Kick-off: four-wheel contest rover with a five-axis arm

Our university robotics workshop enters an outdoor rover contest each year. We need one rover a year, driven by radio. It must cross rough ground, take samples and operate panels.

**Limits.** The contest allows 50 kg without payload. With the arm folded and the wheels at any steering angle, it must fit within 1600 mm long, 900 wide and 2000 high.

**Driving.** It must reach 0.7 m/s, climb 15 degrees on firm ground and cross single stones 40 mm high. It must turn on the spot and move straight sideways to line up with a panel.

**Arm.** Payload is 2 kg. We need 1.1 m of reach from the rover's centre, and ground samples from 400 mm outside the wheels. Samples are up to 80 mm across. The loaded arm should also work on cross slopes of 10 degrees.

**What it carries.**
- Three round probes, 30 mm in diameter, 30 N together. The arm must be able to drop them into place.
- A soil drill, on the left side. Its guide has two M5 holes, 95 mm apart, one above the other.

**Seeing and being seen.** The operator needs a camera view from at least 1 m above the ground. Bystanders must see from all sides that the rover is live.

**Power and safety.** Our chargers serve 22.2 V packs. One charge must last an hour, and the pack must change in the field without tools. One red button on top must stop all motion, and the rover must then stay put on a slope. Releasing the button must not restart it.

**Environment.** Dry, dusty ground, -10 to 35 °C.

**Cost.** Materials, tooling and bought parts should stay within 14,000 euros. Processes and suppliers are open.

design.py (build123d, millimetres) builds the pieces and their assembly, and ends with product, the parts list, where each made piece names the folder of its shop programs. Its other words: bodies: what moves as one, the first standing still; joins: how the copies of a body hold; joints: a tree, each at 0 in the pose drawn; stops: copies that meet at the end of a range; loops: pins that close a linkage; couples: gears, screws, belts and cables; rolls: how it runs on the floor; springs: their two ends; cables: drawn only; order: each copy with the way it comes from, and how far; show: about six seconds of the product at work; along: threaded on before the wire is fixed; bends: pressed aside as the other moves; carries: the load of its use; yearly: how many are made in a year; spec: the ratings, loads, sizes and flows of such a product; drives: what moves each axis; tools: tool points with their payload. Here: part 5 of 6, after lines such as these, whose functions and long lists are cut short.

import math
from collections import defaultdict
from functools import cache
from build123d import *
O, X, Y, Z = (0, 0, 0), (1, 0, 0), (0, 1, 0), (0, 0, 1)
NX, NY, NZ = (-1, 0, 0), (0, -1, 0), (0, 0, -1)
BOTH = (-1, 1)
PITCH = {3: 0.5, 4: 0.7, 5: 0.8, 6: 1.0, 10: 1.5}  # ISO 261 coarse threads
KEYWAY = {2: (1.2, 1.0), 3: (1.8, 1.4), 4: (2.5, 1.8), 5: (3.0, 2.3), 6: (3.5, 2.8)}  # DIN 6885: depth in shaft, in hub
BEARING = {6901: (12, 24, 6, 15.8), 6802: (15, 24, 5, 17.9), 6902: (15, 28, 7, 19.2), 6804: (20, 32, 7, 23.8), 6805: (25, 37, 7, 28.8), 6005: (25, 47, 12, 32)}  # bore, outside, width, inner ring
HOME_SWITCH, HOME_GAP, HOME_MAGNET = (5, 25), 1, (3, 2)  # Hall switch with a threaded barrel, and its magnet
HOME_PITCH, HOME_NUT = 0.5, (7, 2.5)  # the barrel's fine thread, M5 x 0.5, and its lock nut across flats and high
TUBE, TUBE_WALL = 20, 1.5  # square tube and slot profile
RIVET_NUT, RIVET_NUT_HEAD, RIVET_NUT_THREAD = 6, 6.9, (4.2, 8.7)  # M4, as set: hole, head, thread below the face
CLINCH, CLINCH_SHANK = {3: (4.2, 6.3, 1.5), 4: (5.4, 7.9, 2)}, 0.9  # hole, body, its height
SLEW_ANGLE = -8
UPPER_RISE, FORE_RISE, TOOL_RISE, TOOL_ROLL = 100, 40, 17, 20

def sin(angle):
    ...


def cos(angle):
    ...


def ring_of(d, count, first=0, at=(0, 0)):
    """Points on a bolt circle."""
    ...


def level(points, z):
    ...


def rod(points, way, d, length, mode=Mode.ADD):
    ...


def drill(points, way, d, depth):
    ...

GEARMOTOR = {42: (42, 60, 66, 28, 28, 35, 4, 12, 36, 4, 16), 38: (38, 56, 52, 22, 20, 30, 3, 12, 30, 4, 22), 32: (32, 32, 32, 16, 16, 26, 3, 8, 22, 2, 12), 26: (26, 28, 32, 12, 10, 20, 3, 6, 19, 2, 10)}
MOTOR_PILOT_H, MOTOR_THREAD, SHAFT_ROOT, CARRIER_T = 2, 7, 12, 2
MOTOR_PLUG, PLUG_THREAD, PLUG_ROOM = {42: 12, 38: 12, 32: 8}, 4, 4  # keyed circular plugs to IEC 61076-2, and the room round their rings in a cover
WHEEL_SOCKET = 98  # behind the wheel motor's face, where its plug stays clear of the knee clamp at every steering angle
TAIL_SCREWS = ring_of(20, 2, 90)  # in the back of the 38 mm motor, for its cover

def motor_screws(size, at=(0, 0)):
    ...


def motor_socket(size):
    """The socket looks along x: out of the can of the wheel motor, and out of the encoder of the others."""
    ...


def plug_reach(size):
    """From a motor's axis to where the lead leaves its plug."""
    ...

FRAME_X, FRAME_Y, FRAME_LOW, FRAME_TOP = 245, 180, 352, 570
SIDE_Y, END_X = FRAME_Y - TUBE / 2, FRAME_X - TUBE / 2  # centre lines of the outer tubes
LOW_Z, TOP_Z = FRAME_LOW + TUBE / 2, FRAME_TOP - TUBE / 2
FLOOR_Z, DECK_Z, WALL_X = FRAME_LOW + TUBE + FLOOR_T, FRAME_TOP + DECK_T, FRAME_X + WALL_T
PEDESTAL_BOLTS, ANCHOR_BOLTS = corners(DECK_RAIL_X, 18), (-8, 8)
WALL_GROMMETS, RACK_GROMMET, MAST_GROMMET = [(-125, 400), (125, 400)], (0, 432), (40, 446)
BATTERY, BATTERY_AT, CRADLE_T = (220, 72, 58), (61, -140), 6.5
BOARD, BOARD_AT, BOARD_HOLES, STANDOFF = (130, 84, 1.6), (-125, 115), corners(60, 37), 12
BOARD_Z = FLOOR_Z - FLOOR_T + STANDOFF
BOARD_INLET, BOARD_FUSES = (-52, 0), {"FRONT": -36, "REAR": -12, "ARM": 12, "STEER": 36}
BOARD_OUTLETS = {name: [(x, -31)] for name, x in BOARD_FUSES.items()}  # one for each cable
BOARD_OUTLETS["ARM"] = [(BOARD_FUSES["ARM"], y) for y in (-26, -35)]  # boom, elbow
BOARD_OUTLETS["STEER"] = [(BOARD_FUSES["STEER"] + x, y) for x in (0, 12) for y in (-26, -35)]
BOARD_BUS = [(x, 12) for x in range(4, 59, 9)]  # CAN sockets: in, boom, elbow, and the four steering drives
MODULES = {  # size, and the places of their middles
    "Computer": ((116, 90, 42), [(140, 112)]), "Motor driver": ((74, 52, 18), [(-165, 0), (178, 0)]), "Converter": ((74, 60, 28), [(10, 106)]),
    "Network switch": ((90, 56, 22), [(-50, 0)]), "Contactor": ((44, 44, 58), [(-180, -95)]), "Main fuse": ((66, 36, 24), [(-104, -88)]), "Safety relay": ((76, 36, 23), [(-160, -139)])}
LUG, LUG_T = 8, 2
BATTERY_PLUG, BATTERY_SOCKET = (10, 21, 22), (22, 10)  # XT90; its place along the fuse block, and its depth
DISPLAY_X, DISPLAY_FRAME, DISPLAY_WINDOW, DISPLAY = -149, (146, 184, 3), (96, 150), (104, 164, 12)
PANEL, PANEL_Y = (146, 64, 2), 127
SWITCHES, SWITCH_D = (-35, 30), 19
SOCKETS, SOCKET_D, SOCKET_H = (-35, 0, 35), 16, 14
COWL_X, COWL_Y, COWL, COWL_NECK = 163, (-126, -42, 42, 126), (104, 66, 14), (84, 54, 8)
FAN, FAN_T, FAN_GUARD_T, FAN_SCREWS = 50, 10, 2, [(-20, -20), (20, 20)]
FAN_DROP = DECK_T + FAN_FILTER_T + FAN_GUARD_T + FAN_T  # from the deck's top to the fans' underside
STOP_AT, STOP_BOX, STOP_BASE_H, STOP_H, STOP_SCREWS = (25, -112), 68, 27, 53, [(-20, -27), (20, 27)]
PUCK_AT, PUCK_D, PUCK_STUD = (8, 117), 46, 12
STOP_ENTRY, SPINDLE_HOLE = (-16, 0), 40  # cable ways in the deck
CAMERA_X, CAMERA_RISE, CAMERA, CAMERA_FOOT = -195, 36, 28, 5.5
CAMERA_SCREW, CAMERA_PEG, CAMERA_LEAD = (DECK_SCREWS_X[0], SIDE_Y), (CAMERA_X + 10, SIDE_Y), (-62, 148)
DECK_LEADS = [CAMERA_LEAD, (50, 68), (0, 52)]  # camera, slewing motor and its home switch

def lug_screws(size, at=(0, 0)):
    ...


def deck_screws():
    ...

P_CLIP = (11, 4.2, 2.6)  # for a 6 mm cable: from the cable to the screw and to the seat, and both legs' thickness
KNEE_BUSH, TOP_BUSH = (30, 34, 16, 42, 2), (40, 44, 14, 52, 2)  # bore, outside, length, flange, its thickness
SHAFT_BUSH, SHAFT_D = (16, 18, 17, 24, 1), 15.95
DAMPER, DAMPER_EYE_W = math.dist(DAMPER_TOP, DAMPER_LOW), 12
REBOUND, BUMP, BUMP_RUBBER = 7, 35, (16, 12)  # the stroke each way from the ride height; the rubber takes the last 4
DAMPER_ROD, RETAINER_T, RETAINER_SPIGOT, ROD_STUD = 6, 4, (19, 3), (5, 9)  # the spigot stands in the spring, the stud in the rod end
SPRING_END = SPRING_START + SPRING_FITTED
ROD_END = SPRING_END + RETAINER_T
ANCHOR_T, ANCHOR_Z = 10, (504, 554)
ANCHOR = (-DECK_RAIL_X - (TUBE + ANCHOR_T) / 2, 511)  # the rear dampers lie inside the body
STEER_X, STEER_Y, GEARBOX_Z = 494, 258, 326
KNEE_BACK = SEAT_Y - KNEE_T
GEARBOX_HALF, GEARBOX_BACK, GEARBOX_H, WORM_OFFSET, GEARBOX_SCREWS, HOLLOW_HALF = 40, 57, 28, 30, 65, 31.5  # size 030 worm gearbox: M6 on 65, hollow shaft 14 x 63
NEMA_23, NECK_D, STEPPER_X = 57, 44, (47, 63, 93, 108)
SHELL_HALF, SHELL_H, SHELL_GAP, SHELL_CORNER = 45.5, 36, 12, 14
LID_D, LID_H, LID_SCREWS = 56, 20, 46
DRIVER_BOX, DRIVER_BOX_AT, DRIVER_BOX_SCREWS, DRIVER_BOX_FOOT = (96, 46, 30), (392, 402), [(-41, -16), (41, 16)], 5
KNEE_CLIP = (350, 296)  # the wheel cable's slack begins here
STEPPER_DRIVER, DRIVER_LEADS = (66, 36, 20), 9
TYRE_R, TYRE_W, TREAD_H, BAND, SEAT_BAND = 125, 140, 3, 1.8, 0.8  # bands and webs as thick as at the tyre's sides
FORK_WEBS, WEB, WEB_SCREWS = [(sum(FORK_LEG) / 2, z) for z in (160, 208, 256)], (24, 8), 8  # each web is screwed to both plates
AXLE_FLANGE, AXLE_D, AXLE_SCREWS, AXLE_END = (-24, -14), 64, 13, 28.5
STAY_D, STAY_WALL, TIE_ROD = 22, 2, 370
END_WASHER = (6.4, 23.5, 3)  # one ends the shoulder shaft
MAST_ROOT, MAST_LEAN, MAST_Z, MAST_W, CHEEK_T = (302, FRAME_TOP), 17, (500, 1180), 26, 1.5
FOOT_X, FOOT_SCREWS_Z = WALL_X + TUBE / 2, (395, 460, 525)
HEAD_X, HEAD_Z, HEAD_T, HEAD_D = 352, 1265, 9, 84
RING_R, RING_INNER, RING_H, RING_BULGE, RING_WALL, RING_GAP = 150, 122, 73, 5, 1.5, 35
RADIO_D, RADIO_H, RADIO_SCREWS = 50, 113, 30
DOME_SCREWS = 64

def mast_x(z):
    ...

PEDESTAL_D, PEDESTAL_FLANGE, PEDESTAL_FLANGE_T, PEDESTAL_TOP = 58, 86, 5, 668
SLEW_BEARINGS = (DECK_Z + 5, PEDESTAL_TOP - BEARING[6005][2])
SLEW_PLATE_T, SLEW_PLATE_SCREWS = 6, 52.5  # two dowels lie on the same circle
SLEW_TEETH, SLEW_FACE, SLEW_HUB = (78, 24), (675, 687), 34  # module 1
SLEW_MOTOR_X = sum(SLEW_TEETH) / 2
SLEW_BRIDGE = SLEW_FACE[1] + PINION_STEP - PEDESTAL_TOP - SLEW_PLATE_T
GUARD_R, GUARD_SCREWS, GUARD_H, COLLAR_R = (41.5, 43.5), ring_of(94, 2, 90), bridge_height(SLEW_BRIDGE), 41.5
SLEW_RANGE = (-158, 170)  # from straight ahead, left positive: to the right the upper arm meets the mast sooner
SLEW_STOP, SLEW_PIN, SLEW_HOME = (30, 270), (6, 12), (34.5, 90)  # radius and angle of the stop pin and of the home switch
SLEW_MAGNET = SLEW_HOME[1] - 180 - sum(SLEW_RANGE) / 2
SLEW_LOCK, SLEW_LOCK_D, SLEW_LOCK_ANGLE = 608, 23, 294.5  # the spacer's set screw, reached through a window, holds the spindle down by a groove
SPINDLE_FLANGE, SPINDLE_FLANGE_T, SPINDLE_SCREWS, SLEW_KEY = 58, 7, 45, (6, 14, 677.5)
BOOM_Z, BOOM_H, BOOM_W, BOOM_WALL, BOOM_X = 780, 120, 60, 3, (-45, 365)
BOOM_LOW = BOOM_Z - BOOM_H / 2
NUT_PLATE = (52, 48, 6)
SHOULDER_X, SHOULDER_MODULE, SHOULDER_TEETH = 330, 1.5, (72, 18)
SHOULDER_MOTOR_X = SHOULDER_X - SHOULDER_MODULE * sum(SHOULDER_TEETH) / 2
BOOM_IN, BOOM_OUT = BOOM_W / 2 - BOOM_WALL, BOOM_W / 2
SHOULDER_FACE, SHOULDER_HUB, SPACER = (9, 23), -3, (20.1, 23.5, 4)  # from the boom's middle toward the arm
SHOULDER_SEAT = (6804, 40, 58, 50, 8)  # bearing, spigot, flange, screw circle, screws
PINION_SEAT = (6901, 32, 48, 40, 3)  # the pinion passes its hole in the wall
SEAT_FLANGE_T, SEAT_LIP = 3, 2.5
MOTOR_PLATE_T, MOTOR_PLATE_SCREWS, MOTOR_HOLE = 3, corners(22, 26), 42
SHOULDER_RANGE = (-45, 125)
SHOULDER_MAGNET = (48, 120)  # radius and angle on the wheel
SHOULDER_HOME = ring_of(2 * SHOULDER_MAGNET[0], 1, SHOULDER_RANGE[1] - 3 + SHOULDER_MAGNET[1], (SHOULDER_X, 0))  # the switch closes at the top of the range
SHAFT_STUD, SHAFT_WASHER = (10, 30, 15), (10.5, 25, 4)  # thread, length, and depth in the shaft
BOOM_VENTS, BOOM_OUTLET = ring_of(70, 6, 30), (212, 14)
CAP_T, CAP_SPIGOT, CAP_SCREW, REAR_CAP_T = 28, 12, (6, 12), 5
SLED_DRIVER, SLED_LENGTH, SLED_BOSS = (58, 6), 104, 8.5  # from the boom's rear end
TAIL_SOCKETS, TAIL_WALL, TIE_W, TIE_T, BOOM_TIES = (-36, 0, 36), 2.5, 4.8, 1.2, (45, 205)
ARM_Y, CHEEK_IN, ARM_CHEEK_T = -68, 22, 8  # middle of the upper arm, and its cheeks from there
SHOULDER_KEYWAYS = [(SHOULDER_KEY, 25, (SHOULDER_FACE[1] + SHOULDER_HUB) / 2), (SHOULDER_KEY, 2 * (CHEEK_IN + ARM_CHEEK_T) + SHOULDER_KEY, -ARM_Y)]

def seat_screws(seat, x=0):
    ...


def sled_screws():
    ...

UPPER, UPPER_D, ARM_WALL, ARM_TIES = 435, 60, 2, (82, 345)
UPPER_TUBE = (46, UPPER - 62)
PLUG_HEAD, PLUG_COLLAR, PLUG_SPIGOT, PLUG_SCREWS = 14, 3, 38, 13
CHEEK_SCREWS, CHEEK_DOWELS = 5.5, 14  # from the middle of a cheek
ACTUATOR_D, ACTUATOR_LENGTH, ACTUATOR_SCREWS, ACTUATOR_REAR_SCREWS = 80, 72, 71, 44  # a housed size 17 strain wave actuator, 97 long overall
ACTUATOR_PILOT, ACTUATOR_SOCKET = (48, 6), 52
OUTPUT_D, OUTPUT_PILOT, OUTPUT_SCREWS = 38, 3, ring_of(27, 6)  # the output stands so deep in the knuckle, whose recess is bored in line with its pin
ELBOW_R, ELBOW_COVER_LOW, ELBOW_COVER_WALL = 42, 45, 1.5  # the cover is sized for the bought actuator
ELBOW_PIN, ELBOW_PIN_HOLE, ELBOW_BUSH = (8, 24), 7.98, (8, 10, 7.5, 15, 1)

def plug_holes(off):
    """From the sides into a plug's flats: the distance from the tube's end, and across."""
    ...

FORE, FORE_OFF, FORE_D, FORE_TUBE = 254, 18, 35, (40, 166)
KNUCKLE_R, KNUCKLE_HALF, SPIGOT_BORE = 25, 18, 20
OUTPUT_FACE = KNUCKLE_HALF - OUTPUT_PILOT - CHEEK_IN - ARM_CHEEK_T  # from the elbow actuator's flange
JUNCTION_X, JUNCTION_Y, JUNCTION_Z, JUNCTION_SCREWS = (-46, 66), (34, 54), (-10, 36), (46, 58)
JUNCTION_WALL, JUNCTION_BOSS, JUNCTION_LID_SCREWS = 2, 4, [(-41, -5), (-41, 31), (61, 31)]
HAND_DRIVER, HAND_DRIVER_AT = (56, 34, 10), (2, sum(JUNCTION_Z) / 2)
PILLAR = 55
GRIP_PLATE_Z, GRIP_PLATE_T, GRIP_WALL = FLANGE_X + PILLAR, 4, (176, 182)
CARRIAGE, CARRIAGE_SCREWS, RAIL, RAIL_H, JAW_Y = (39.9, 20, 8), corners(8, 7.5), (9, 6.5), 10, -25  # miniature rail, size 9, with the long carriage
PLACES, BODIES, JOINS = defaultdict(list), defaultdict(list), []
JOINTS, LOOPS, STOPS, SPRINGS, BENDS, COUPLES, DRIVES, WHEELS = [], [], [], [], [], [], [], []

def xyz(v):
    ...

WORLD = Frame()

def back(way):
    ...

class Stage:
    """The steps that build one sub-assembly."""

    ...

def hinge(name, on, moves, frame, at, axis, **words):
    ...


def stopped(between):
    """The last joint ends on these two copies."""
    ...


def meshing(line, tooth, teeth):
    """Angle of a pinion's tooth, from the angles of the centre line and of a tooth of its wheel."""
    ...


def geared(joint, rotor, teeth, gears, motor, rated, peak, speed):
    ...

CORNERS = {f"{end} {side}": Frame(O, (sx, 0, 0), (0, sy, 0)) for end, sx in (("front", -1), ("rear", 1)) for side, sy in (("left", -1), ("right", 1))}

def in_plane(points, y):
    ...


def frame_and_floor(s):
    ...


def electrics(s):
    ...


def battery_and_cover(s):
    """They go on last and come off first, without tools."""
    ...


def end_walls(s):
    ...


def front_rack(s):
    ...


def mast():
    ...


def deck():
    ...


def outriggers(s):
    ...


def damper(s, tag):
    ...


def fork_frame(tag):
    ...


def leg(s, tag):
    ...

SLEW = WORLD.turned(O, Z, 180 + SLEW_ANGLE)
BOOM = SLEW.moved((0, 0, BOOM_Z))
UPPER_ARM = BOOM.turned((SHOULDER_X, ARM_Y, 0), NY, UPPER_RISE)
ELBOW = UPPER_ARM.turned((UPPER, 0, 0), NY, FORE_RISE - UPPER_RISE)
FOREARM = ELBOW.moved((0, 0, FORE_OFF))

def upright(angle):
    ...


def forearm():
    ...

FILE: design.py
def upper_arm():
    g, outside = Stage("upper arm", UPPER_ARM, "upper arm"), CHEEK_IN + ARM_CHEEK_T
    tube = g.put("Upper tube", (UPPER_TUBE[0], 0, 0), X, Z)
    for x, inward in zip(UPPER_TUBE, (1, -1)):
        plug = g.put("Tube plug", (x, 0, 0), (inward, 0, 0), Z, way=(-inward, 0, 0), travel=PLUG_SPIGOT + 5, glue=tube)
        for k in BOTH:
            g.pins("Dowel 6x12", [(x - inward * u, k * (CHEEK_IN - 6), z) for u, z in plug_holes(CHEEK_DOWELS)], (0, k, 0), plug)
    for y, z in ring_of(2, 4):
        g.screws("Button screw M5x10", [(x, y * UPPER_D / 2, z * UPPER_D / 2) for x in (UPPER_TUBE[0] + PLUG_SCREWS, UPPER_TUBE[1] - PLUG_SCREWS)], (0, y, z))
    for k in BOTH:
        g.put("Shoulder cheek", (0, k * (outside - ARM_CHEEK_T / 2), 0), Y, X, way=(0, k, 0), travel=20)
        g.screws("Button screw M5x16", [(UPPER_TUBE[0] - x, k * outside, z) for x, z in plug_holes(CHEEK_SCREWS)], (0, k, 0))
    face = UPPER_ARM.moved((UPPER, -outside, 0), NX, NY)
    d = Stage("elbow drive", face, "upper arm")
    d.put("Elbow drive cheek", (0, 0, -ARM_CHEEK_T / 2))
    unit = [d.copy("Elbow actuator"), d.copy("Elbow encoder")]
    d.on(ELBOW)
    output = d.copy("Elbow output", (0, -outside, 0), NY, X, body="forearm")
    d.on(face)
    d.step(unit + [output], Z, 25)
    d.screws("Button screw M4x16", level(ring_of(ACTUATOR_SCREWS, 6, 30), -ARM_CHEEK_T), NZ)
    d.put("Elbow cover", travel=100)
    d.screws("Button screw M3x8", level(ring_of(ACTUATOR_REAR_SCREWS, 4, 45), ACTUATOR_LENGTH + ELBOW_COVER_WALL), Z)
    g.mount(d, NY, 40)
    g.screws("Button screw M5x16", [(UPPER_TUBE[1] + x, -outside, z) for x, z in plug_holes(CHEEK_SCREWS)], NY)
    g.put("Motor plug M12", (UPPER - ACTUATOR_D / 2, -outside - ACTUATOR_SOCKET, 0), NX, travel=PLUG_THREAD + 12)
    g.mount(forearm(), Y, 80)
    g.on(ELBOW, "forearm")
    g.screws("Cap screw M5x35", in_plane(OUTPUT_SCREWS, KNUCKLE_HALF - 6), Y)
    c = Stage("elbow idle cheek", UPPER_ARM, "upper arm")
    cheek = c.put("Elbow idle cheek", (UPPER, outside - ARM_CHEEK_T / 2, 0), Y, NX)
    c.put("Bush 8", (UPPER, CHEEK_IN, 0), NY, travel=10, press=cheek)
    g.on(UPPER_ARM, "upper arm")
    g.mount(c, Y, 30)
    g.screws("Button screw M5x16", [(UPPER_TUBE[1] + x, outside, z) for x, z in plug_holes(CHEEK_SCREWS)], Y)
    for x in ARM_TIES:
        g.tie("Arm tie", (x, 0, 0), X, Z, tube)
    g.on(FOREARM, "forearm")
    j = Stage("junction box", FOREARM, "forearm")
    floor = JUNCTION_Y[0] + JUNCTION_WALL + JUNCTION_BOSS
    j.put("Junction box")
    j.put("Hand driver", *in_plane([HAND_DRIVER_AT], floor), Y, X, travel=20)
    j.screws("Tapping screw 2.9x6.5", in_plane(lug_screws(HAND_DRIVER, HAND_DRIVER_AT), floor + LUG_T), Y)
    g.mount(j, Y, 30)
    g.screws("Cap screw M4x16", [(x, FORE_D / 2 + 7, 0) for x in JUNCTION_SCREWS], Y)
    g.put("Junction lid", way=Y, travel=10)
    g.screws("Tapping screw 2.9x9.5", in_plane(JUNCTION_LID_SCREWS, JUNCTION_Y[1]), Y)
    hinge("elbow", "upper arm", "forearm", ELBOW, O, -ELBOW.y, range=[end + UPPER_RISE - FORE_RISE for end in (-135, 85)])  # the forearm lies above the axis, so it folds further down than up
    DRIVES.append({"joint": "elbow", "by": [unit[0], output], "rated": 31, "peak": 70, "speed": 20, "brake": True})
    return g


def seat(piece, sizes, x, side, inner_body):
    h, out = Stage(f"{piece.lower()} {side}", BOOM, "boom"), (0, side, 0)
    rings = h.bearing(sizes[0], (x, side * BOOM_IN, 0), out, back(out), 12, inner_body, h.put(piece, (x, side * BOOM_OUT, 0), out, X))
    return h, rings[0]


def mount_seat(g, h, sizes, x, side):
    g.on(BOOM, "boom")
    g.mount(h, (0, side, 0), 90)
    g.screws("Cap screw M3x6", in_plane(seat_screws(sizes, x), side * (BOOM_OUT + SEAT_FLANGE_T)), (0, side, 0))


def boom():
    g = Stage("boom", BOOM, "boom")
    box = g.put("Boom")
    plate = g.put("Nut plate", (0, 0, BOOM_WALL + NUT_PLATE[2] / 2 - BOOM_H / 2), way=NX, travel=80)
    g.put("Bush 8", (0, 0, BOOM_WALL + NUT_PLATE[2] - BOOM_H / 2), travel=10, glue=plate)
    g.detour((-80, 0, 0))
    g.put("Plate grommet", (*BOOM_OUTLET, -BOOM_H / 2), NZ, travel=12, snap=box)
    g.on(SLEW)
    spindle = g.put("Slew spindle", way=NZ, travel=20)
    g.screws("Cap screw M5x16", level(ring_of(SPINDLE_SCREWS, 4, 45), BOOM_LOW - SPINDLE_FLANGE_T), NZ)
    shaft = BOOM.moved((SHOULDER_X, 0, 0), upright(UPPER_RISE), NY)
    w = Stage("shoulder gear", shaft, "upper arm")
    large = w.put("Shoulder gear")
    w.magnet(*SHOULDER_MAGNET, SHOULDER_FACE[1], NZ, large)
    g.on(BOOM)
    g.mount(w, X, 100)
    g.on(shaft, "upper arm")
    k = Stage("shoulder shaft", shaft, "upper arm")
    k.put("Shoulder shaft")
    k.put("Key 6x25", (BEARING[6804][0] / 2 - KEYWAY[6][0], 0, SHOULDER_KEYWAYS[0][2]), X, Z, travel=10)
    g.mount(k, NZ, 140)
    g.put("Spacer 20", (0, 0, SHOULDER_FACE[1]), travel=90)
    for side in BOTH:
        mount_seat(g, seat("Shoulder seat", SHOULDER_SEAT, SHOULDER_X, side, "upper arm")[0], SHOULDER_SEAT, SHOULDER_X, side)
    key = upright(meshing(180, UPPER_RISE, SHOULDER_TEETH))
    h, ring = seat("Pinion seat", PINION_SEAT, SHOULDER_MOTOR_X, -1, "shoulder pinion")
    small = h.put("Shoulder pinion", (SHOULDER_MOTOR_X, 0, 0), NY, key, way=Y, travel=12, body="shoulder pinion", press=ring)  # at the bench, with the inner ring backed up
    mount_seat(g, h, PINION_SEAT, SHOULDER_MOTOR_X, -1)
    m, face = Stage("shoulder drive", BOOM.moved((SHOULDER_MOTOR_X, 0, 0)), "boom"), (0, BOOM_OUT + MOTOR_PLATE_T, 0)
    m.put("Shoulder motor plate", (0, BOOM_OUT, 0), Y, X)
    motor = m.gearmotor(38, face, NY, X, key, "shoulder pinion", socket=NZ)
    m.screws("Button screw M3x10", in_plane(motor_screws(38), BOOM_IN), NY)
    m.put("Shoulder motor cover", face, NY, NZ, way=Y, travel=80)
    m.screws("Button screw M3x8", [(x, face[1] + sum(GEARMOTOR[38][1:4]) + 3, z) for z, x in TAIL_SCREWS], Y)
    m.motor_plug(38, face, NY, NZ)
    g.mount(m, Y, 30)
    g.screws("Button screw M3x6", [(SHOULDER_MOTOR_X + x, face[1], z) for x, z in MOTOR_PLATE_SCREWS], Y)
    g.home_switch(*in_plane(SHOULDER_HOME, -SHOULDER_FACE[1]), NY, *in_plane(SHOULDER_HOME, -BOOM_OUT), NY)
    g.put("Boom nose", (BOOM_X[1], 0, 0), way=X, travel=40)
    t = Stage("boom tail", BOOM.moved((BOOM_X[0], 0, 0), NX), "boom")
    t.put("Boom tail")
    t.many("Panel socket", [(REAR_CAP_T, 0, z) for z in TAIL_SOCKETS], X, 20)
    for z in TAIL_SOCKETS:
        t.put(f"Panel nut M{SOCKET_D}", (REAR_CAP_T - TAIL_WALL, 0, z), NX, Y, travel=20)
    floor = BOOM_IN - 0.2 - SLED_BOSS
    t.put("Boom driver", (-SLED_DRIVER[0], floor, SLED_DRIVER[1]), NY, X)
    t.screws("Tapping screw 2.9x9.5", [(-x, floor - LUG_T, z) for x, _, z in sled_screws()], NY)
    g.mount(t, NX, SLED_LENGTH + 10)
    for side in BOTH:
        g.screws("Tapping screw 2.9x9.5", [(x, CAP_SCREW[1], side * BOOM_H / 2) for x in (BOOM_X[0] + CAP_SCREW[0], BOOM_X[1] - CAP_SCREW[0])], (0, 0, side))
    for x in BOOM_TIES:
        g.tie("Boom tie", (x, 0, 0), Z, X, box)
    g.on(SLEW)
    g.put("Slew collar", way=NZ, travel=160, glue=spindle)
    g.put("Key 6x14", (BEARING[6005][0] / 2 - KEYWAY[6][0], 0, SLEW_KEY[2]), X, Z, travel=10)
    g.on(shaft, "upper arm")
    ends = (-BOOM_IN - BEARING[6804][2], CHEEK_IN + ARM_CHEEK_T - ARM_Y)
    g.put("Spacer 20", (0, 0, -ends[0]), travel=75)
    g.put("Cheek key", (BEARING[6804][0] / 2 - KEYWAY[6][0], 0, -ARM_Y), X, Z, travel=10)
    g.mount(upper_arm(), Z, 80)
    g.put("End washer", (0, 0, ends[1]), travel=10)
    g.screws("Black screw M6x12", [(0, 0, ends[1] + END_WASHER[2])], Z)
    g.screws("Set screw M10x30", [(0, 0, ends[0] + SHAFT_STUD[2] - SHAFT_STUD[1])], NZ)
    g.put("Shaft washer", (0, 0, ends[0]), NZ, travel=20)
    g.put("Hex nut M10", (0, 0, ends[0] - SHAFT_WASHER[2]), NZ, travel=15)
    hinge("shoulder", "boom", "upper arm", BOOM, (SHOULDER_X, 0, 0), -BOOM.y, range=[end - UPPER_RISE for end in SHOULDER_RANGE])
    hinge("shoulder motor", "boom", "shoulder pinion", BOOM, (SHOULDER_MOTOR_X, BOOM_OUT, 0), -BOOM.y)
    geared("shoulder", "shoulder motor", SHOULDER_TEETH, [small, large], motor, 60, 90, 15)
    return g


def arm(g):
    p, top, lock = Stage("pedestal"), PEDESTAL_TOP + SLEW_PLATE_T, Vector(cos(SLEW_LOCK_ANGLE), sin(SLEW_LOCK_ANGLE), 0)
    housing = p.put("Pedestal")
    p.bearing(6005, (0, 0, SLEW_BEARINGS[0]), Z, NZ, 25, "boom", housing)
    p.put("Slew spacer", x=lock, travel=90, body="boom")
    p.bearing(6005, (0, 0, SLEW_BEARINGS[1]), Z, Z, 25, "boom", housing)
    p.pins("Dowel 3x10", level(ring_of(SLEW_PLATE_SCREWS, 2), PEDESTAL_TOP - 6), Z, housing)
    g.mount(p, Z, 20)
    g.screws("Cap screw M5x50", level(PEDESTAL_BOLTS, DECK_Z + PEDESTAL_FLANGE_T), Z)
    m, key, at_motor = Stage("slew drive"), meshing(0, 180 + SLEW_ANGLE, SLEW_TEETH), WORLD.moved((SLEW_MOTOR_X, 0, top))
    plate = m.put("Slew plate", (0, 0, top - SLEW_PLATE_T / 2))
    pin, = m.pins("Stop pin 6x12", level(ring_of(2 * SLEW_STOP[0], 1, SLEW_STOP[1]), PEDESTAL_TOP), Z, plate)
    home, = ring_of(2 * SLEW_HOME[0], 1, SLEW_HOME[1])
    m.home_switch((*home, SLEW_FACE[0]), NZ, (*home, PEDESTAL_TOP), NZ)
    m.on(at_motor)
    motor = m.bridged_motor(plate, SLEW_PLATE_T, key, "slew pinion", Y)
    g.mount(m, Z, 100)
    g.screws("Countersunk screw M3x12", level(ring_of(SLEW_PLATE_SCREWS, 4, 45), top), Z)
    w = Stage("slew gear", SLEW, "boom")
    large = w.put("Slew gear")
    w.magnet(SLEW_HOME[0], SLEW_MAGNET, SLEW_FACE[0], Z, large)
    g.mount(w, Z, 30)
    g.on(at_motor)
    small = g.bridge("Slew", SLEW_BRIDGE, SLEW_FACE[1] - SLEW_FACE[0], key, "Cap screw M4x20")
    g.on(WORLD)
    g.put("Slew guard", (0, 0, top), travel=30)
    g.screws("Button screw M3x8", level(GUARD_SCREWS, top + 4), Z)
    g.mount(boom(), Z, 130)
    g.put("Set screw M5x6", lock * (SLEW_LOCK_D / 2 + 6) + Vector(0, 0, SLEW_LOCK), lock, travel=20, body="boom")
    hinge("slew", "chassis", "boom", WORLD, (0, 0, PEDESTAL_TOP), Z, range=[end - SLEW_ANGLE for end in SLEW_RANGE])
    stopped([pin, large])
    hinge("slew motor", "chassis", "slew pinion", WORLD, (SLEW_MOTOR_X, 0, PEDESTAL_TOP), Z)
    geared("slew", "slew motor", SLEW_TEETH, [small, large], motor, 24, 34, 24)


def rover():
    s = Stage("rover")
    frame_and_floor(s)
    electrics(s)
    s.put("Damper anchor", (ANCHOR[0], 0, 0), way=NX, travel=40)
    s.bolts("Button screw M5x35", [(ANCHOR[0] - ANCHOR_T / 2, y, TOP_Z - TUBE) for y in ANCHOR_BOLTS], NX, ANCHOR_T + TUBE, nut="Flange")
    s.detour((0, 0, 50))
    for build in (damper, leg):
        for tag in CORNERS:
            build(s, tag)
    s.on(WORLD, "chassis")
    end_walls(s)
    front_rack(s)
    s.mount(deck(), Z, 60)
    s.screws("Button screw M4x12", level([at for at in deck_screws() if at != CAMERA_SCREW], DECK_Z), Z)
    s.screws("Button screw M4x16", level([CAMERA_SCREW], DECK_Z + CAMERA_FOOT), Z)
    arm(s)
    outriggers(s)
    s.mount(mast(), X, 80)
    s.bolts("Button screw M5x30", [(FOOT_X, -TUBE / 2 - CHEEK_T, z) for z in FOOT_SCREWS_Z], NY, TUBE + 2 * CHEEK_T)
    battery_and_cover(s)
    return s.steps


ORDER = rover()

# ======== Materials and bought parts
AL, AL_SHEET, AL_PROFILE, AL_HARD, STEEL, NYLON = "aluminium 6061-T6", "aluminium 5052-H32", "aluminium 6063-T6", "aluminium 7075-T6", "alloy steel 42CrMo4", "PA12"
BARE, BLACK, WHITE, GREY, BLACK_METAL, GREEN = "aluminium", "black plastic", "white plastic", "#77797c plastic", "black paint", "#1f9468 plastic"
ANODISED = "black anodised"
MADE = {
    (AL_PROFILE, BARE): ["Top rail", "Low rail", "Left-hand post", "Right-hand post", "End tube", "End rail", "Keel rail", "Deck rail", "Drill beam", "Drill post", "Outrigger", "Link tube", "Saddle riser",
                         "Rack rail", "Rack bar", "Rack stay", "Mast core", "Mast foot", "Boom", "Upper tube", "Forearm tube"],
    (AL_PROFILE, "#b9573c paint"): ["Rim"],
    (AL_SHEET, BARE): ["Floor", "Front wall", "Rear wall", "Side cover", "Lower cover", "Upper cover", "Deck", "Outer spider", "Inner spider", "Mast cheek", "Hoop", "Rack tray", "Outrigger tie"],
    (AL_SHEET, ANODISED): ["Display frame", "Switch panel", "Socket panel"],
    (AL, ANODISED): ["Top gusset", "Low gusset", "Knee stub", "Top stub", "Root cap", "Damper post"],
    (AL, BARE): ["Saddle tube", "Wishbone tube", "Brace", "Rear brace", "Brace eye", "Rocker", "Fork plate", "Fork web", "Nut bar", "Kingpin washer", "Damper anchor", "Hub", "Rack plate", "Rack upright", "Pedestal", "Slew spacer", "Slew plate", "Slew bridge", "Nut plate", "Shoulder seat", "Pinion seat", "Shoulder motor plate", "Tube plug",
                 "Elbow drive cheek", "Elbow idle cheek", "Elbow knuckle", "Wrist fork", "Wrist drive cheek", "Wrist idle cheek", "Pitch bridge", "Wrist block", "Roll plate", "Gripper plate"],
    (AL_HARD, BARE): ["Leg shaft", "Knee plate", "Axle", "Drive flange", "Slew spindle", "Slew gear", "Shoulder gear", "Shoulder cheek", "Wrist shaft", "Wrist cap", "Roll gear", "Jaw rack"],
    (AL_HARD, "#f06a1e anodised"): ["Grip pinion"],
    (STEEL, "steel"): ["Kingpin", "Slew pinion", "Shoulder pinion", "Pitch gear", "Pitch pinion", "Roll pinion", "Shoulder shaft", "Roll spindle"],
    ("spring steel", "steel"): ["Front spring", "Rear spring"],
    (NYLON, BLACK): ["Fan cowl", "Battery cradle", "Outrigger hanger", "Knee clamp", "Top clamp", "Root clamp", "Pillow block", "Damper saddle", "Mast bush", "Gearbox shell", "Lower shell", "Encoder lid", "Driver box",
                     "Fork block", "Motor cover", "Motor lid", "Probe holder", "Slew guard", "Slew collar", "Boom nose", "Boom tail", "Shoulder motor cover", "Junction box", "Junction lid", "Roll cover", "Gripper body", "Finger"],
    ("TPU", "#2a2827 plastic"): ["Tyre"],
    (NYLON, WHITE): ["Mast head", "Light ring", "Jaw pad", "Jaw stop"],
    (NYLON, GREY): ["Camera bracket", "Elbow cover", "Pitch guard"],
    (NYLON, GREEN): ["Edge binding", "Arch binding"],
    ("rubber NBR", "black rubber"): ["Pad rubber"],
    ("FR4", "green plastic"): ["Power board"],
}
STANDARDS = {"Cap screw": "ISO4762", "Black screw": "ISO7380", "Button screw": "ISO7380", "Countersunk screw": "ISO10642", "Tapping screw": "TAPPING", "Set screw": "ISO4026", "Lock nut": "ISO10511", "Hex nut": "ISO4032", "Washer": "ISO7089", "Dowel": "ISO2338", "Stop pin": "ISO2338"}


def unit(name, material, finish, grams, threads=()):
    return {"bought": name, "material": material, "finish": finish, "grams": grams, **({"threads": list(threads)} if threads else {})}


def tapped(points, way, d, depth, male=False, pitch=None):
    return [{"male": male, "d": d, "pitch": pitch or PITCH[d], "from": xyz(Vector(p)), "to": xyz(Vector(p) + Vector(way) * depth)} for p in points]


def socket(at, way, d):
    return tapped([at], back(way), d, PLUG_THREAD + 1, pitch=1)


def gearmotor_pieces(size, rating, grams):
    name, screw = f"planetary gear motor {size} mm, 24 V, {rating}, 12 V brake and encoder", GEARMOTOR[size][6]
    tail = tapped(level(TAIL_SCREWS, -sum(GEARMOTOR[size][1:4])), Z, 3, 6) if size == 38 else []
    plug = socket(motor_socket(size), X, MOTOR_PLUG[size]) if size in MOTOR_PLUG else []
    in_can, in_encoder = (plug, []) if size == 42 else ([], plug)
    return {f"Gearmotor {size}": unit(name, "steel", "stainless steel", grams[0], tapped(level(motor_screws(size), 0), NZ, screw, MOTOR_THREAD) + in_can),
            f"Gearmotor {size} shaft": unit(name, "steel", "steel", grams[1]), f"Gearmotor {size} encoder": unit(name, "abs", BLACK, grams[2], in_encoder + tail)}


STEERING = "worm gearbox size 030, 50:1, 17 N m, self-locking, with NEMA 23 stepper motor 2.8 A"
ACTUATOR = "strain wave servo actuator size 17, 100:1, 50 W, 31 N m, wound for 24 V, with absolute encoder, and a CAN driver for 18 to 50 V that works its 12 V brake, set to 4.7 A"
SHOCK = f"oil damper {DAMPER + REBOUND:.0f} mm extended, {BUMP + REBOUND} mm stroke, with upper spring seat, M5 rod stud and bump rubber"
STOP = "emergency stop box 68 x 68 for rear fixing, 40 mm latching mushroom head, 2 NC 10 A"
DOME = "pan-tilt dome network camera, 24 V PoE 8 W"
DRIVER = "brushed motor driver 12 to 48 V {}, with logic supply, encoder and home inputs, 12 V brake outputs and CAN"
GUIDE = "profile rail and carriage miniature 9, long carriage, 120 long, 2.55 kN"
BOUGHT = {
    **gearmotor_pieces(42, "90 W, 64 rpm, 8 N m", (690, 40, 90)), **gearmotor_pieces(38, "60 W, 10 rpm, 16 N m, 24 N m peak", (560, 38, 60)),
    **gearmotor_pieces(32, "20 W, 13 rpm, 8 N m, 12 N m peak", (270, 14, 30)), **gearmotor_pieces(26, "10 W, 19 rpm, 2.2 N m, 3.5 N m peak", (150, 7, 15)),
    "Steering gearbox": unit(STEERING, "aluminium", BARE, 900, [t for k in BOTH for t in tapped([(x, k * GEARBOX_H, z) for x, z in ring_of(GEARBOX_SCREWS, 4, 45)], (0, -k, 0), 6, 11)]),
    "Stepper stator": unit(STEERING, "steel", BLACK_METAL, 420), "Stepper end bell": unit(STEERING, "aluminium", BARE, 70), "Steering output": unit(STEERING, "steel", "steel", 150),
    "Elbow actuator": unit(ACTUATOR, "aluminium", BARE, 900, socket((ACTUATOR_D / 2, 0, ACTUATOR_SOCKET), X, 12) + tapped(level(ring_of(ACTUATOR_SCREWS, 6, 30), 0), Z, 4, 9) + tapped(level(ring_of(ACTUATOR_REAR_SCREWS, 4, 45), ACTUATOR_LENGTH), NZ, 3, 8)),
    "Elbow encoder": unit(ACTUATOR, "abs", BLACK, 15), "Elbow output": unit(ACTUATOR, "steel", "steel", 160, tapped(level(OUTPUT_SCREWS, OUTPUT_FACE), Z, 5, 12)),
    "Damper body": unit(SHOCK, "aluminium", BARE, 55), "Damper rod": unit(SHOCK, "steel", "blackened steel", 19, tapped([(0, 0, SPRING_END)], Z, ROD_STUD[0], RETAINER_T + ROD_STUD[1], True)), "Bump rubber": unit(SHOCK, "rubber", "black rubber", 2),
    "Spring retainer": unit("closed spring seat 27 mm with a 19 mm spigot, 5.1 bore", "aluminium", BARE, 6),
    "Damper rod end": unit("damper rod end M5, eye 8 x 12", "steel", "blackened steel", 15, tapped([(0, 0, ROD_END)], Z, ROD_STUD[0], ROD_STUD[1] + 2)),
    "Jaw rail": unit(GUIDE, "bearing steel", "ground steel", 46), "Jaw carriage": unit(GUIDE, "bearing steel", "ground steel", 26, tapped([(x, JAW_Y + y, GRIP_WALL[1]) for x, y in CARRIAGE_SCREWS], Z, 3, 3)),
    "Stop base": unit(STOP, "abs", "#d5d6d2 plastic", 60, tapped(level(STOP_SCREWS, 0), Z, 4, 8)), "Stop lid": unit(STOP, "abs", "#f2c514 plastic", 40), "Stop collar": unit(STOP, "pa6", BLACK, 14), "Stop head": unit(STOP, "pa6", "red plastic", 14),
    "Dome camera housing": unit(DOME, "abs", WHITE, 260, tapped(level(ring_of(DOME_SCREWS, 3, 180), 0), NZ, 4, 9)), "Dome camera bezel": unit(DOME, "abs", BLACK, 60),
    "Dome camera bubble": unit(DOME, "pc", "clear", 25), "Dome camera eye": unit(DOME, "abs", BLACK, 130),
    "Deck camera": unit("cube camera 28 mm, USB, 5 V 1 W", "abs", BLACK, 25, tapped([(k * 5, 0, 0) for k in BOTH], Z, 3, 6)),
    "Radio": unit("outdoor 5 GHz radio with N socket, 24 V PoE 7 W", "abs", WHITE, 150, tapped(level(ring_of(RADIO_SCREWS, 2, 90), 0), Z, 4, 9) + tapped([(0, 0, RADIO_H)], NZ, 16, 12, pitch=1)),
    "Antenna": unit("rod antenna 5 GHz 8 dBi with N plug", "glass fibre", "#8d8a88 plastic", 110, tapped([O], NZ, 16, 10, True, 1)),
    "LED strip": unit("LED strip 5 V 4 W, self-adhesive", "silicone", WHITE, 8),
    "Battery": unit("lithium polymer battery 6S 22.2 V 16 Ah 80 A, with protection board and thermistor", "lithium polymer", "#1fa048 plastic", 1900),
    "Battery plug": unit("XT90 plug, 90 A", "pa6", "#f2c514 plastic", 8),
    "Battery strap": unit("hook-and-loop strap 12 mm", "fabric", "black fabric", 5), "Hook pad": unit("self-adhesive hook-and-loop pad 50 x 18", "fabric", "black fabric", 1),
    "Computer": unit("fanless computer with inertial sensor, digital inputs and CAN, 12 V 25 W", "aluminium", BLACK_METAL, 450), "Motor driver": unit(f"two-channel {DRIVER.format('2 x 15 A, set to 9.4 A')}", "FR4", BLACK, 60),
    "Boom driver": unit(f"two-channel {DRIVER.format('2 x 5 A, set to 1.15 A for the slew and 3.7 A for the shoulder')}", "FR4", BLACK, 50),
    "Hand driver": unit(f"three-channel {DRIVER.format('3 x 1.5 A, set to 1.1 A for the wrist and 0.65 A for roll and grip')}", "FR4", BLACK, 30),
    "Safety relay": unit("safety relay 18 to 30 V 2 W, two channels, monitored manual reset, 2 NO 6 A and a signal contact", "pa6", BLACK, 90),
    "Home switch": unit("Hall proximity switch M5 x 0.5, 25 long, 5 to 24 V, with lead", "brass", "chrome", 4, tapped([O], Z, *HOME_SWITCH, True, HOME_PITCH)),
    "Switch nut": unit("thin lock nut M5 x 0.5, 7 across flats", "brass", "chrome", 0.5, tapped([O], Z, HOME_SWITCH[0], HOME_NUT[1], pitch=HOME_PITCH)),
    "Motor plug M12": unit("keyed hybrid plug M12, straight, 15 x 45, 8 poles, 2 x 12 A and 6 x 1 A", "pa6", BLACK, 14, tapped([O], NZ, 12, PLUG_THREAD, True, 1)),
    "Motor plug M8": unit("keyed plug M8, straight, 10 x 32, 8 poles, 1.5 A", "pa6", BLACK, 6, tapped([O], NZ, 8, PLUG_THREAD, True, 1)),
    "Crimp plug": unit("keyed crimp plug with latch, 8 poles at 1.5 pitch, 2 A", "pa6", BLACK, 0.4),
    "Converter": unit("DC-DC converter 18 to 36 V in, 12 V 6 A and 5 V 4 A out", "aluminium", BARE, 170), "Network switch": unit("five-port Ethernet switch with passive PoE, 24 V 3 W", "abs", BLACK, 90),
    "Contactor": unit("DC contactor 80 A, 400 A inrush, coil 18 to 30 V 3 W with suppressor diode, NC mirror contact", "pa6", BLACK, 120), "Main fuse": unit("fuse block with a 60 A and a 5 A fuse, minus busbar and XT90 socket", "pa6", "#e08a1c plastic", 60),
    "Stepper driver": unit("stepper driver 12 to 50 V 3 A, set to 2.8 A, with CAN and encoder input", "FR4", BLACK, 40), "Steering encoder": unit("absolute magnetic encoder board 14 bit, 5 V", "FR4", "green plastic", 3),
    "Display": unit("7 inch touch display, 5 V 3 W", "glass", "#3c4a5c plastic", 190), "Fan": unit("axial fan 50 x 50 x 10, 12 V 1 W, 18 m3/h", "abs", BLACK, 23), "Fan guard": unit("finger guard for a 50 mm fan", "abs", BLACK, 3),
    "Fan filter": unit("filter mat 50 x 50 x 3, polyester fleece, punched for two screws", "fabric", "black fabric", 0.5),
    "Panel switch": unit("latching push switch 19 mm, 24 V 5 A", "stainless steel", "stainless steel", 18, tapped([O], NZ, SWITCH_D, 14, True, 1)),
    "Reset button": unit("momentary push button 19 mm, 1 NO, 24 V 2 A", "stainless steel", "stainless steel", 18, tapped([O], NZ, SWITCH_D, 14, True, 1)),
    "Panel socket": unit("circular socket 16 mm with keyed plug, 6 poles, 7 A a pin", "brass", "chrome", 24, tapped([O], NZ, SOCKET_D, 12, True, 1)),
    "Satellite aerial": unit("GNSS puck antenna 46 mm with M12 stud", "abs", BLACK, 40, tapped([O], NZ, PUCK_STUD, 10, True, 1)),
    **{f"Panel nut M{d}": unit(f"panel nut M{d} x 1", "brass", "chrome", 3, tapped([O], Z, d, 3, pitch=1)) for d in (PUCK_STUD, SOCKET_D, SWITCH_D)},
    "Grommet": unit("rubber grommet for a 16 mm hole, 16 x 12, 1 mm panel", "rubber", "black rubber", 1.4) | {"flexible": True},
    "Deck grommet": unit("rubber grommet for an 8 mm hole, 8 x 5, 1.5 mm panel", "rubber", "black rubber", 0.4) | {"flexible": True},
    "Plate grommet": unit("rubber grommet for a 12 mm hole, 12 x 8, 3 mm panel", "rubber", "black rubber", 0.9) | {"flexible": True},
    "P-clip": unit("nylon P-clip 6 mm, 10 wide, M4, black", "pa6", BLACK, 0.65),
    "Rivet nut M4": unit("blind rivet nut M4, small countersunk head, sheet 0.5-3, steel", "zinc steel", "zinc steel", 1.1, tapped([(0, 0, -RIVET_NUT_THREAD[0])], NZ, 4, RIVET_NUT_THREAD[1] - RIVET_NUT_THREAD[0])) | {"set": True},
    **{name: unit("blind rivet 4 x 8, dome, aluminium, grip 3 to 5", "aluminium AlMg3.5", BARE, 0.7) | {"set": True} for name in ("Mast rivet", "Spoke rivet")},
    "Flange nut M5": unit("serrated flange nut M5, class 8, zinc plated, DIN 6923", "steel, class 8", "zinc steel", 2.1, tapped([O], Z, 5, 5)),
    "Crush sleeve": unit("spacer sleeve 5.2 x 8 x 18.5", "aluminium", BARE, 1.4),
    "Slot nut M5": unit("slot nut M5 with spring ball, for slot 6, 12 long", "zinc steel", "zinc steel", 3, tapped([O], Z, 5, 5.6)),
    "Boom tie": unit("cable tie 4.8 x 430", "pa6", BLACK, 3) | {"flexible": True}, "Arm tie": unit("cable tie 4.8 x 250", "pa6", WHITE, 2) | {"flexible": True},
    **{f"Bush {b[0]}": unit(f"flanged plain bush {b[0]} x {b[1]} x {b[2]}, flange {b[3]}, plastic", "filled pa6 with solid lubricant", "dark grey plastic", g) for b, g in ((ELBOW_BUSH, 0.4), (SHAFT_BUSH, 1.6), (KNEE_BUSH, 6), (TOP_BUSH, 7))},
    **{f"Bearing {n} {ring}": {"bought": f"BEARING {n}"} for n in BEARING for ring in ("inner", "outer")},
    **{f"Key {w}x{l}": unit(f"parallel key DIN6885 A {w} x {w} x {l}, steel C45", "steel C45", "bright steel", round(w * w * l / 135, 1)) for w, l in ((5, 16), (5, 25), (6, 14), (6, 25))},
    "Cheek key": unit("key steel DIN 6880 6 x 6, cut 59 long, steel C45", "steel C45", "bright steel", 16.5),
    "Circlip 25": unit("shaft circlip DIN 471 25 x 1.2, groove 23.9 x 1.3", "spring steel", "blackened spring steel", 1.8), "Circlip 14": unit("shaft circlip DIN 471 14 x 1, groove 13.4 x 1.1", "spring steel", "blackened spring steel", 0.6),
    "Spacer 15": unit("spacer ring 15 x 17.5 x 6", "steel", "steel", 3), "Spacer 20": unit("spacer ring 20 x 23.5 x 4", "steel", "steel", 4), "Eye sleeve": unit("spacer sleeve 5.2 x 8 x 12", "steel", "steel", 3),
    "Foot spacer": unit("spacer sleeve 3.7 x 8 x 10, black nylon", "pa6", BLACK, 0.5),
    "Shim ring": unit("shim ring DIN 988 16 x 22 x 1", "steel", "steel", 1.4), "Shaft washer": unit("thick washer DIN 7349 10.5 x 25 x 4", "steel", "stainless steel", 12),
    "End washer": unit("thick washer 6.4 x 23.5 x 3", "steel", "stainless steel", 9), "Large washer M5": unit("large washer 5.3 x 20 x 1.5", "steel", "stainless steel", 3), "Large washer M6": unit("large washer ISO 7093 M6", "steel", "stainless steel", 3),
    "Standoff": {"bought": f"STANDOFF M3x{STANDOFF}"}, **{f"Clinch nut M{d}": {"bought": f"CLINCH M{d}"} for d in CLINCH},
    "Pillar": unit("hexagon standoff M4 x 55, male and female", "steel", "stainless steel", 17, tapped([O], NZ, 4, 8, True) + tapped([(0, 0, PILLAR)], NZ, 4, 12)),
    "Insert M4": {"bought": "INSERT M4x8"}, "Elbow pin": {"bought": "ISO2338 8x24"}, "Tie rod": {"bought": f"ROD M6x{TIE_ROD}"},
    "Home magnet": {"bought": "MAGNET 3x2"},
    "Magnet": {"bought": "MAGNET 6x3"},  # magnetised across its diameter, for the steering encoder
}
PIECES = {name: {"folder": name.lower().replace(" ", "_").replace("-", "_"), "material": material, "finish": finish} for (material, finish), names in MADE.items() for name in names} | BOUGHT

for piece in PLACES:
    kind, _, size = piece.rpartition(" ")
    if kind in STANDARDS:
        PIECES[piece] = {"bought": f"{STANDARDS[kind]} {size}", "finish": "blackened steel" if kind == "Black screw" else "stainless steel"}


@cache
def make_insert():
    with BuildPart() as p:
        rod([O], NZ, 5, 8)
        drill([O], NZ, 4, 8)
    return p.part


@cache
def make_tie_rod():
    with BuildPart() as p:
        rod([O], NZ, 6, TIE_ROD)
    return p.part


# ======== Wiring
# Battery rail, 22.2 V (25.2 full, 19.8 empty; every drive works from 18), 60 A: battery, XT90 plug with both its poles, 60 A fuse, contactor,
#   power board; all returns meet on the fuse block's busbar.
# Stop circuit: both contacts of the stop button go to the safety relay, which feeds the contactor's coil and reads its mirror contact. The
#   button takes the battery rail from every drive: the spring brakes of wheels and arm close, and the steering worms lock. The rail stays off
#   when the button is released, and after switching on, until the reset button is pressed and let go. The relay's signal contact tells the
#   computer, which drops all standing commands and holds the drivers disabled until the operator starts anew.
#   FRONT and REAR outlets, 25 A each: one motor driver for each pair of wheels, 2 x 9.4 A at peak; an eight-core cable takes motor, brake
#   and encoder to the plug on each fork.
#   ARM outlets, 15 A together: the white lead (7 A) to the boom driver and on through the grey loom to the hand driver in the junction box,
#   each motor with its brake and encoder; the black lead (4.7 A) to the elbow actuator, which has its own driver. Each channel's limit is
#   its joint's peak: slew 1.15 A and wrist 1.1 A on 1.5 A plugs, shoulder 3.7 A on a 12 A plug, roll and grip 0.65 A on 2 A plugs. Once the
#   jaws have stalled on a sample, the grip's brake holds it and the current is switched off.
#   STEER outlets, 10 A together: one for each stepper driver, with its motor and encoder.
# Logic rail, 22.2 V, 5 A: 5 A fuse, panel switch, converter, safety relay and network switch; the switch feeds radio and dome camera over Ethernet.
#   12 V, 6 A: computer, fans, and by the blue lead and the grey loom the logic of the arm's drivers, which so keep their counts through a stop.
#   5 V, 4 A: light ring. Display, deck camera and satellite aerial hang on the computer.
# Home switches: slew to the computer, shoulder to the boom's driver, wrist and roll to the hand driver. The gripper homes on its jaw stops.
# CAN bus: computer, rear and front wheel driver, power board. From its sockets the blue lead takes the bus to the boom and the grey loom on
#   to the hand driver, and a pair in their supply cables to the elbow actuator and the stepper drivers. The board is the star point, and
#   carries the only two terminators, of 120 ohms each.
CABLES = []
POLE, BUSBAR = 3.6, 12  # of the XT60 plug and of the fuse block, from their middles
RED_LEAD, BLACK_LEAD, WHITE_LEAD, GREY_LEAD, BLUE_LEAD = "red plastic", "black rubber", "white plastic", "#c3c6cf plastic", "#2f74c8 plastic"


def via(body, frame, *points):
    return [(body, frame.point(p)) for p in points]


def fixed(*points):
    return via("chassis", WORLD, *points)


def cable(d, finish, *stretches):
    """A cable in a smooth curve through the points of its stretches."""
    way = [stop for stretch in stretches for stop in stretch]
    points = [p for _, p in way]
    chords = [(b - a).normalized() for a, b in zip(points, points[1:])]
    headings = [(a + b).normalized() for a, b in zip(chords[:1] + chords, chords + chords[-1:])]
    CABLES.append({"d": d, "finish": finish, "through": [[body, xyz(p), xyz(heading)] for (body, p), heading in zip(way, headings)]})


def riser(x, y, z, rise=18):
    """A cable's start on a face that looks up, or down if rise is negative."""
    return fixed((x, y, z), (x, y, z + rise))


def terminal(name, dx=0, dy=0, copy=0):
    size, places = MODULES[name]
    return riser(places[copy][0] + dx, places[copy][1] + dy, FLOOR_Z + size[2])


def on_board(at, dx=0, dy=0):
    return riser(BOARD_AT[0] + at[0] + dx, BOARD_AT[1] + at[1] + dy, BOARD_Z + BOARD[2], 30)


def under_panel(x, y, depth):
    return riser(DISPLAY_X + x, y, DECK_Z + PANEL[2] - depth, -20)


def body_wiring():
    end, y, z = BATTERY_AT[0] - BATTERY[0] / 2, BATTERY_AT[1], FLOOR_Z + 45
    size, ((plug_x, plug_y),) = MODULES["Main fuse"]
    for k, finish in ((1, RED_LEAD), (-1, BLACK_LEAD)):
        plug = riser(plug_x + BATTERY_SOCKET[0], plug_y + 5.5 * k, FLOOR_Z + size[2] - BATTERY_SOCKET[1] + BATTERY_PLUG[2])
        cable(5, finish, fixed((end, y + 8 * k, z), (end - 18, y + 8 * k, z + 4), (-84, y + 14 + 7 * k, 440), (-83, plug_y - 16 + 6 * k, 447)), plug[::-1])
    cable(5, BLACK_LEAD, terminal("Main fuse", -26, BUSBAR), fixed((-140, -55, 455), (-165, 10, 465), (-172, 85, 452)), on_board(BOARD_INLET, dy=POLE)[::-1])
    cable(5, RED_LEAD, terminal("Main fuse", -26), fixed((-136, -88, 452), (-154, -93, 466)), terminal("Contactor", 10)[::-1])
    cable(5, RED_LEAD, terminal("Contactor", -10), fixed((-192, -60, 470), (-188, 70, 450)), on_board(BOARD_INLET, dy=-POLE)[::-1])
    cable(3, RED_LEAD, terminal("Main fuse", -6), fixed((-126, -20, 480), (DISPLAY_X + SWITCHES[0], 90, 500)), under_panel(SWITCHES[0] - 4, PANEL_Y, 26)[::-1])
    cable(3, RED_LEAD, under_panel(SWITCHES[0] + 4, PANEL_Y, 26), fixed((-140, 130, 490), (-30, 120, 455)), terminal("Converter", -25, 10)[::-1])
    relay, stop = lambda dx, dy: terminal("Safety relay", dx, dy), (STOP_AT[0] + STOP_ENTRY[0], STOP_AT[1])
    cable(3, RED_LEAD, under_panel(SWITCHES[0], PANEL_Y - 5, 26), fixed((-200, 70, 505), (-206, -110, 488), (-194, -136, 450)), relay(-30, 8)[::-1])
    cable(3, BLACK_LEAD, relay(30, 8), fixed((-124, -114, 440), (-120, -92, 444)), terminal("Main fuse", -14, BUSBAR)[::-1])
    cable(4, GREY_LEAD, relay(18, -8), fixed((-120, -140, 470), (-30, -116, 495), (*stop, 535), (*stop, DECK_Z + 5), (*STOP_AT, DECK_Z + STOP_H - 40)))  # both channels
    cable(3, GREY_LEAD, relay(-4, 8), fixed((-160, -112, 490), (-128, 70, 506)), under_panel(SWITCHES[1], PANEL_Y, 26)[::-1])  # reset
    cable(4, GREY_LEAD, relay(-18, -8), fixed((-179, -143, 452), (-180, -126, 466)), terminal("Contactor", 0, -14)[::-1])  # coil and mirror contact
    cable(3, GREY_LEAD, relay(8, 8), fixed((-136, -112, 470), (-60, -14, 472), (100, 14, 476), (126, 60, 466)), terminal("Computer", -10, -34)[::-1])  # signal
    cable(3, BLACK_LEAD, terminal("Main fuse", -2, BUSBAR), fixed((-95, -45, 448), (-35, 75, 448)), terminal("Converter", -25, -5)[::-1])
    cable(4, BLACK_LEAD, terminal("Converter", 28), fixed((62, 106, 450)), terminal("Computer", -48)[::-1])
    cable(4, BLACK_LEAD, terminal("Converter", -15, -22), fixed((-14, 50, 436)), terminal("Network switch", 30, 18)[::-1])
    cable(5, BLUE_LEAD, terminal("Computer", -45, -32), fixed((60, 62, 455), (0, 30, 440)), terminal("Network switch", 36)[::-1])
    for copy, outlet, over in ((0, "FRONT", [(-163, 48, 432)]), (1, "REAR", [(-110, 66, 455), (-40, 62, 465), (125, 62, 462)])):
        cable(6, BLACK_LEAD, on_board(*BOARD_OUTLETS[outlet]), fixed(*over), terminal("Motor driver", 0, 10, copy)[::-1])
    cable(4, GREY_LEAD, terminal("Computer", 20, -35), fixed((164, 40, 445)), terminal("Motor driver", -12, -8, 1)[::-1])
    cable(4, GREY_LEAD, terminal("Motor driver", -20, -14, 1), fixed((140, -62, 440), (40, -62, 440), (-100, -50, 440)), terminal("Motor driver", 20, -14)[::-1])
    cable(4, GREY_LEAD, terminal("Motor driver", 28, 18), fixed((-128, 60, 445), (-112, 105, 448)), on_board(BOARD_BUS[0])[::-1])
    for socket, outlet in zip(BOARD_BUS[2:], BOARD_OUTLETS["ARM"][1:] + BOARD_OUTLETS["STEER"]):
        cable(2.5, GREY_LEAD, on_board(socket), fixed((BOARD_AT[0] + (socket[0] + outlet[0]) / 2, BOARD_AT[1] + (socket[1] + outlet[1]) / 2, 432)), on_board(outlet, dy=4)[:0:-1])
    for x, d, finish, start in zip(SOCKETS, (4, 5, 6), (BLACK_LEAD, BLUE_LEAD, WHITE_LEAD), (on_board(BOARD_OUTLETS["ARM"][1]), on_board(BOARD_BUS[1]) + fixed((-115, 80, 470)), on_board(BOARD_OUTLETS["ARM"][0]))):
        cable(d, finish, start, fixed((DISPLAY_X + x, -50, 490)), under_panel(x, -PANEL_Y, 14)[::-1])
    cable(2.5, BLACK_LEAD, terminal("Converter", -5, -22), fixed((-20, 50, 465), (DISPLAY_X + 12, -60, 488)), under_panel(SOCKETS[1] + 4.5, -PANEL_Y, 14)[::-1])
    home, (x, y) = ring_of(2 * SLEW_HOME[0], 1, SLEW_HOME[1])[0], DECK_LEADS[2]
    cable(2, BLACK_LEAD, riser(*home, SLEW_FACE[0] - HOME_GAP - HOME_SWITCH[1], -12), fixed((x, y - 2, 610), (x, y, DECK_Z + 8), (x, y, DECK_Z - 10), (x + 4, y + 8, 520), (70, 85, 480)), terminal("Computer", -32, -10)[::-1])
    cable(4, BLACK_LEAD, terminal("Computer", -20, 10), fixed((60, 90, 490), (-80, 50, 515)), riser(DISPLAY_X + 30, 20, DECK_Z - DISPLAY[2], -18)[::-1])
    cable(3, BLACK_LEAD, terminal("Computer", -20, 25), fixed((70, 125, 485), (20, 118, 505)), riser(*PUCK_AT, DECK_Z - 12, -28)[::-1])
    cable(3, BLACK_LEAD, terminal("Computer", -20, 36), fixed((40, 145, 475), (-45, 148, 500), (*CAMERA_LEAD, 540), (*CAMERA_LEAD, DECK_Z + 10), (-100, 146, 608), (CAMERA_X + 10, 140, 618), (CAMERA_X, SIDE_Y - CAMERA / 2, DECK_Z + CAMERA_RISE + CAMERA / 2)))
    for k, y in enumerate(COWL_Y):
        cable(2.5, BLACK_LEAD, terminal("Converter", 10, 6 * k - 9), fixed((90, 95 + 4 * k, 475), (COWL_X + 25, (y + 90) / 2, 505), (COWL_X + 44, y, 535), (COWL_X + 38, y, DECK_Z - FAN_DROP + FAN_T / 2 - 2), (COWL_X + FAN / 2, y, DECK_Z - FAN_DROP + FAN_T / 2)))


def leg_wiring(tag):
    corner, knee, rear = CORNERS[tag], f"{tag} knee", tag.startswith("rear")
    (y, z), (box_x, box_z), box_y = WALL_GROMMETS[1], DRIVER_BOX_AT, KNEE_BACK - DRIVER_LEADS
    box_in, driver_in = box_x - DRIVER_BOX[0] / 2, box_x - STEPPER_DRIVER[0] / 2
    plug_z, plug_y, (web_y, web_z) = TYRE_R + plug_reach(42), AXLE_FLANGE[0] - WHEEL_SOCKET, FORK_WEBS[-1]
    through_wall = lambda off: via("chassis", corner, (218, y + off - 6, z + 8), (FRAME_X - 6, y + off, z), (WALL_X + 8, y + off, z))
    cable(6, BLACK_LEAD, terminal("Motor driver", corner.x.X * 24, corner.y.Y * 16, rear), via("chassis", corner, (210, 50, 428), (211, 90, 424)), through_wall(-2.8),
          via(knee, corner, (285, 126, 368), (298, 150, 320), *[(KNEE_CLIP[0] + x, KNEE_BACK - P_CLIP[1], KNEE_CLIP[1]) for x in (-22, -6, 6, 14)], (392, 155, 296), (408, 108, 286), (448, 62, 270)),
          via(f"{tag} fork", fork_frame(tag), (0, -160, 280), (0, -113, 282), *[(0, web_y, web_z + k * WEB[1]) for k in (1, -1)], (0, -98, 232), (0, -116, 214), (0, plug_y, plug_z + 8), (0, plug_y, plug_z)))
    cable(5, BLACK_LEAD, on_board(BOARD_OUTLETS["STEER"][list(CORNERS).index(tag)]), via("chassis", corner, *[(-20, 66, 478)] * rear, (150, 74, 478), (206, 104, 448)), through_wall(3.2),
          via(knee, corner, (278, 138, 378), (296, 150, 350), (312, 158, 378), (box_in - 12, box_y, box_z - 2.5), (driver_in, box_y, box_z - 2.5)))
    motor = (STEER_X - STEPPER_X[3], STEER_Y - WORM_OFFSET, GEARBOX_Z)
    cable(4, BLUE_LEAD, via(knee, corner, (driver_in, box_y, box_z + 2.5), (box_in - 10, box_y, box_z + 2.5), (318, 150, 395), (326, 152, 362), (342, FRAME_Y, 350), (352, 212, 336), (motor[0] - 14, *motor[1:]), motor))
    top = GEARBOX_Z + SHELL_H
    cable(3, WHITE_LEAD, via(knee, corner, (2 * box_x - driver_in, box_y, box_z), (box_x + DRIVER_BOX[0] / 2 + 12, box_y, box_z), (505, 168, 404), (528, 205, 406), (512, 245, 408), (STEER_X, STEER_Y, top + LID_H + 8), (STEER_X, STEER_Y, top + 4.6)))


def mast_wiring():
    y, z = MAST_GROMMET
    ring_end = lambda k: [(465, 12 * k, 1248), (480, 36 * k, 1275), (474, 61 * k, HEAD_Z + RING_H / 2), (459, 82 * k, HEAD_Z + RING_H / 2), (449, 79 * k, HEAD_Z + RING_H / 2 + 12)]
    for d, off, start, end in ((5, (-3, 0, -3), terminal("Network switch", 15, 12), [(470, 0, 1226), (440, 0, 1234), (HEAD_X + 60, 0, HEAD_Z - 33)]),
                               (5, (3, 0, 3), terminal("Network switch", 0, 12), [(466, 10, 1242), (448, 28, 1260), (410, 26, 1302), (HEAD_X + 22, 12, 1312)]),
                               (2.5, (0, 4.3, 5.2), terminal("Converter", 22, -22), ring_end(1)), (2.5, (0, -4.3, 5.2), terminal("Converter", 16, -22), ring_end(-1))):
        u, v, w = off  # across and up in the grommet, and aft in the mast, clear of its rivets
        cable(d, BLACK_LEAD, start, fixed((40, 14 + u, 452 + v), (130, 12 + u, 456 + v), (200, y + u - 6, z + v + 4), (FRAME_X - 6, y + u, z + v), (WALL_X + 10, y + u, z + v), (300 + u, 32 + u, z - 16 + v), (308 + u, 8, z - 4 + v), (282 + w, v, z + 24)),
              fixed(*[(mast_x(h) + w, v, h) for h in (MAST_Z[0] - 8, MAST_Z[0] + 8, MAST_Z[0] + 40, MAST_Z[1] - 40, MAST_Z[1] + 4)], (488 + w, v, 1206), *end))


def slew_loop(k):
    """Nothing holds a lead between its deck socket and the boom's first tie: the loop has the length for both ends of the slew."""
    x, z = DISPLAY_X + SOCKETS[k], DECK_Z + PANEL[2] + SOCKET_H
    return fixed(*[(x - 0.65 * out, -PANEL_Y - 0.75 * out, z + up) for out, up in ((0, 0), (0, 20), (32, 46), (86, 54), (112, 82), (82, 110), (20, 112))])
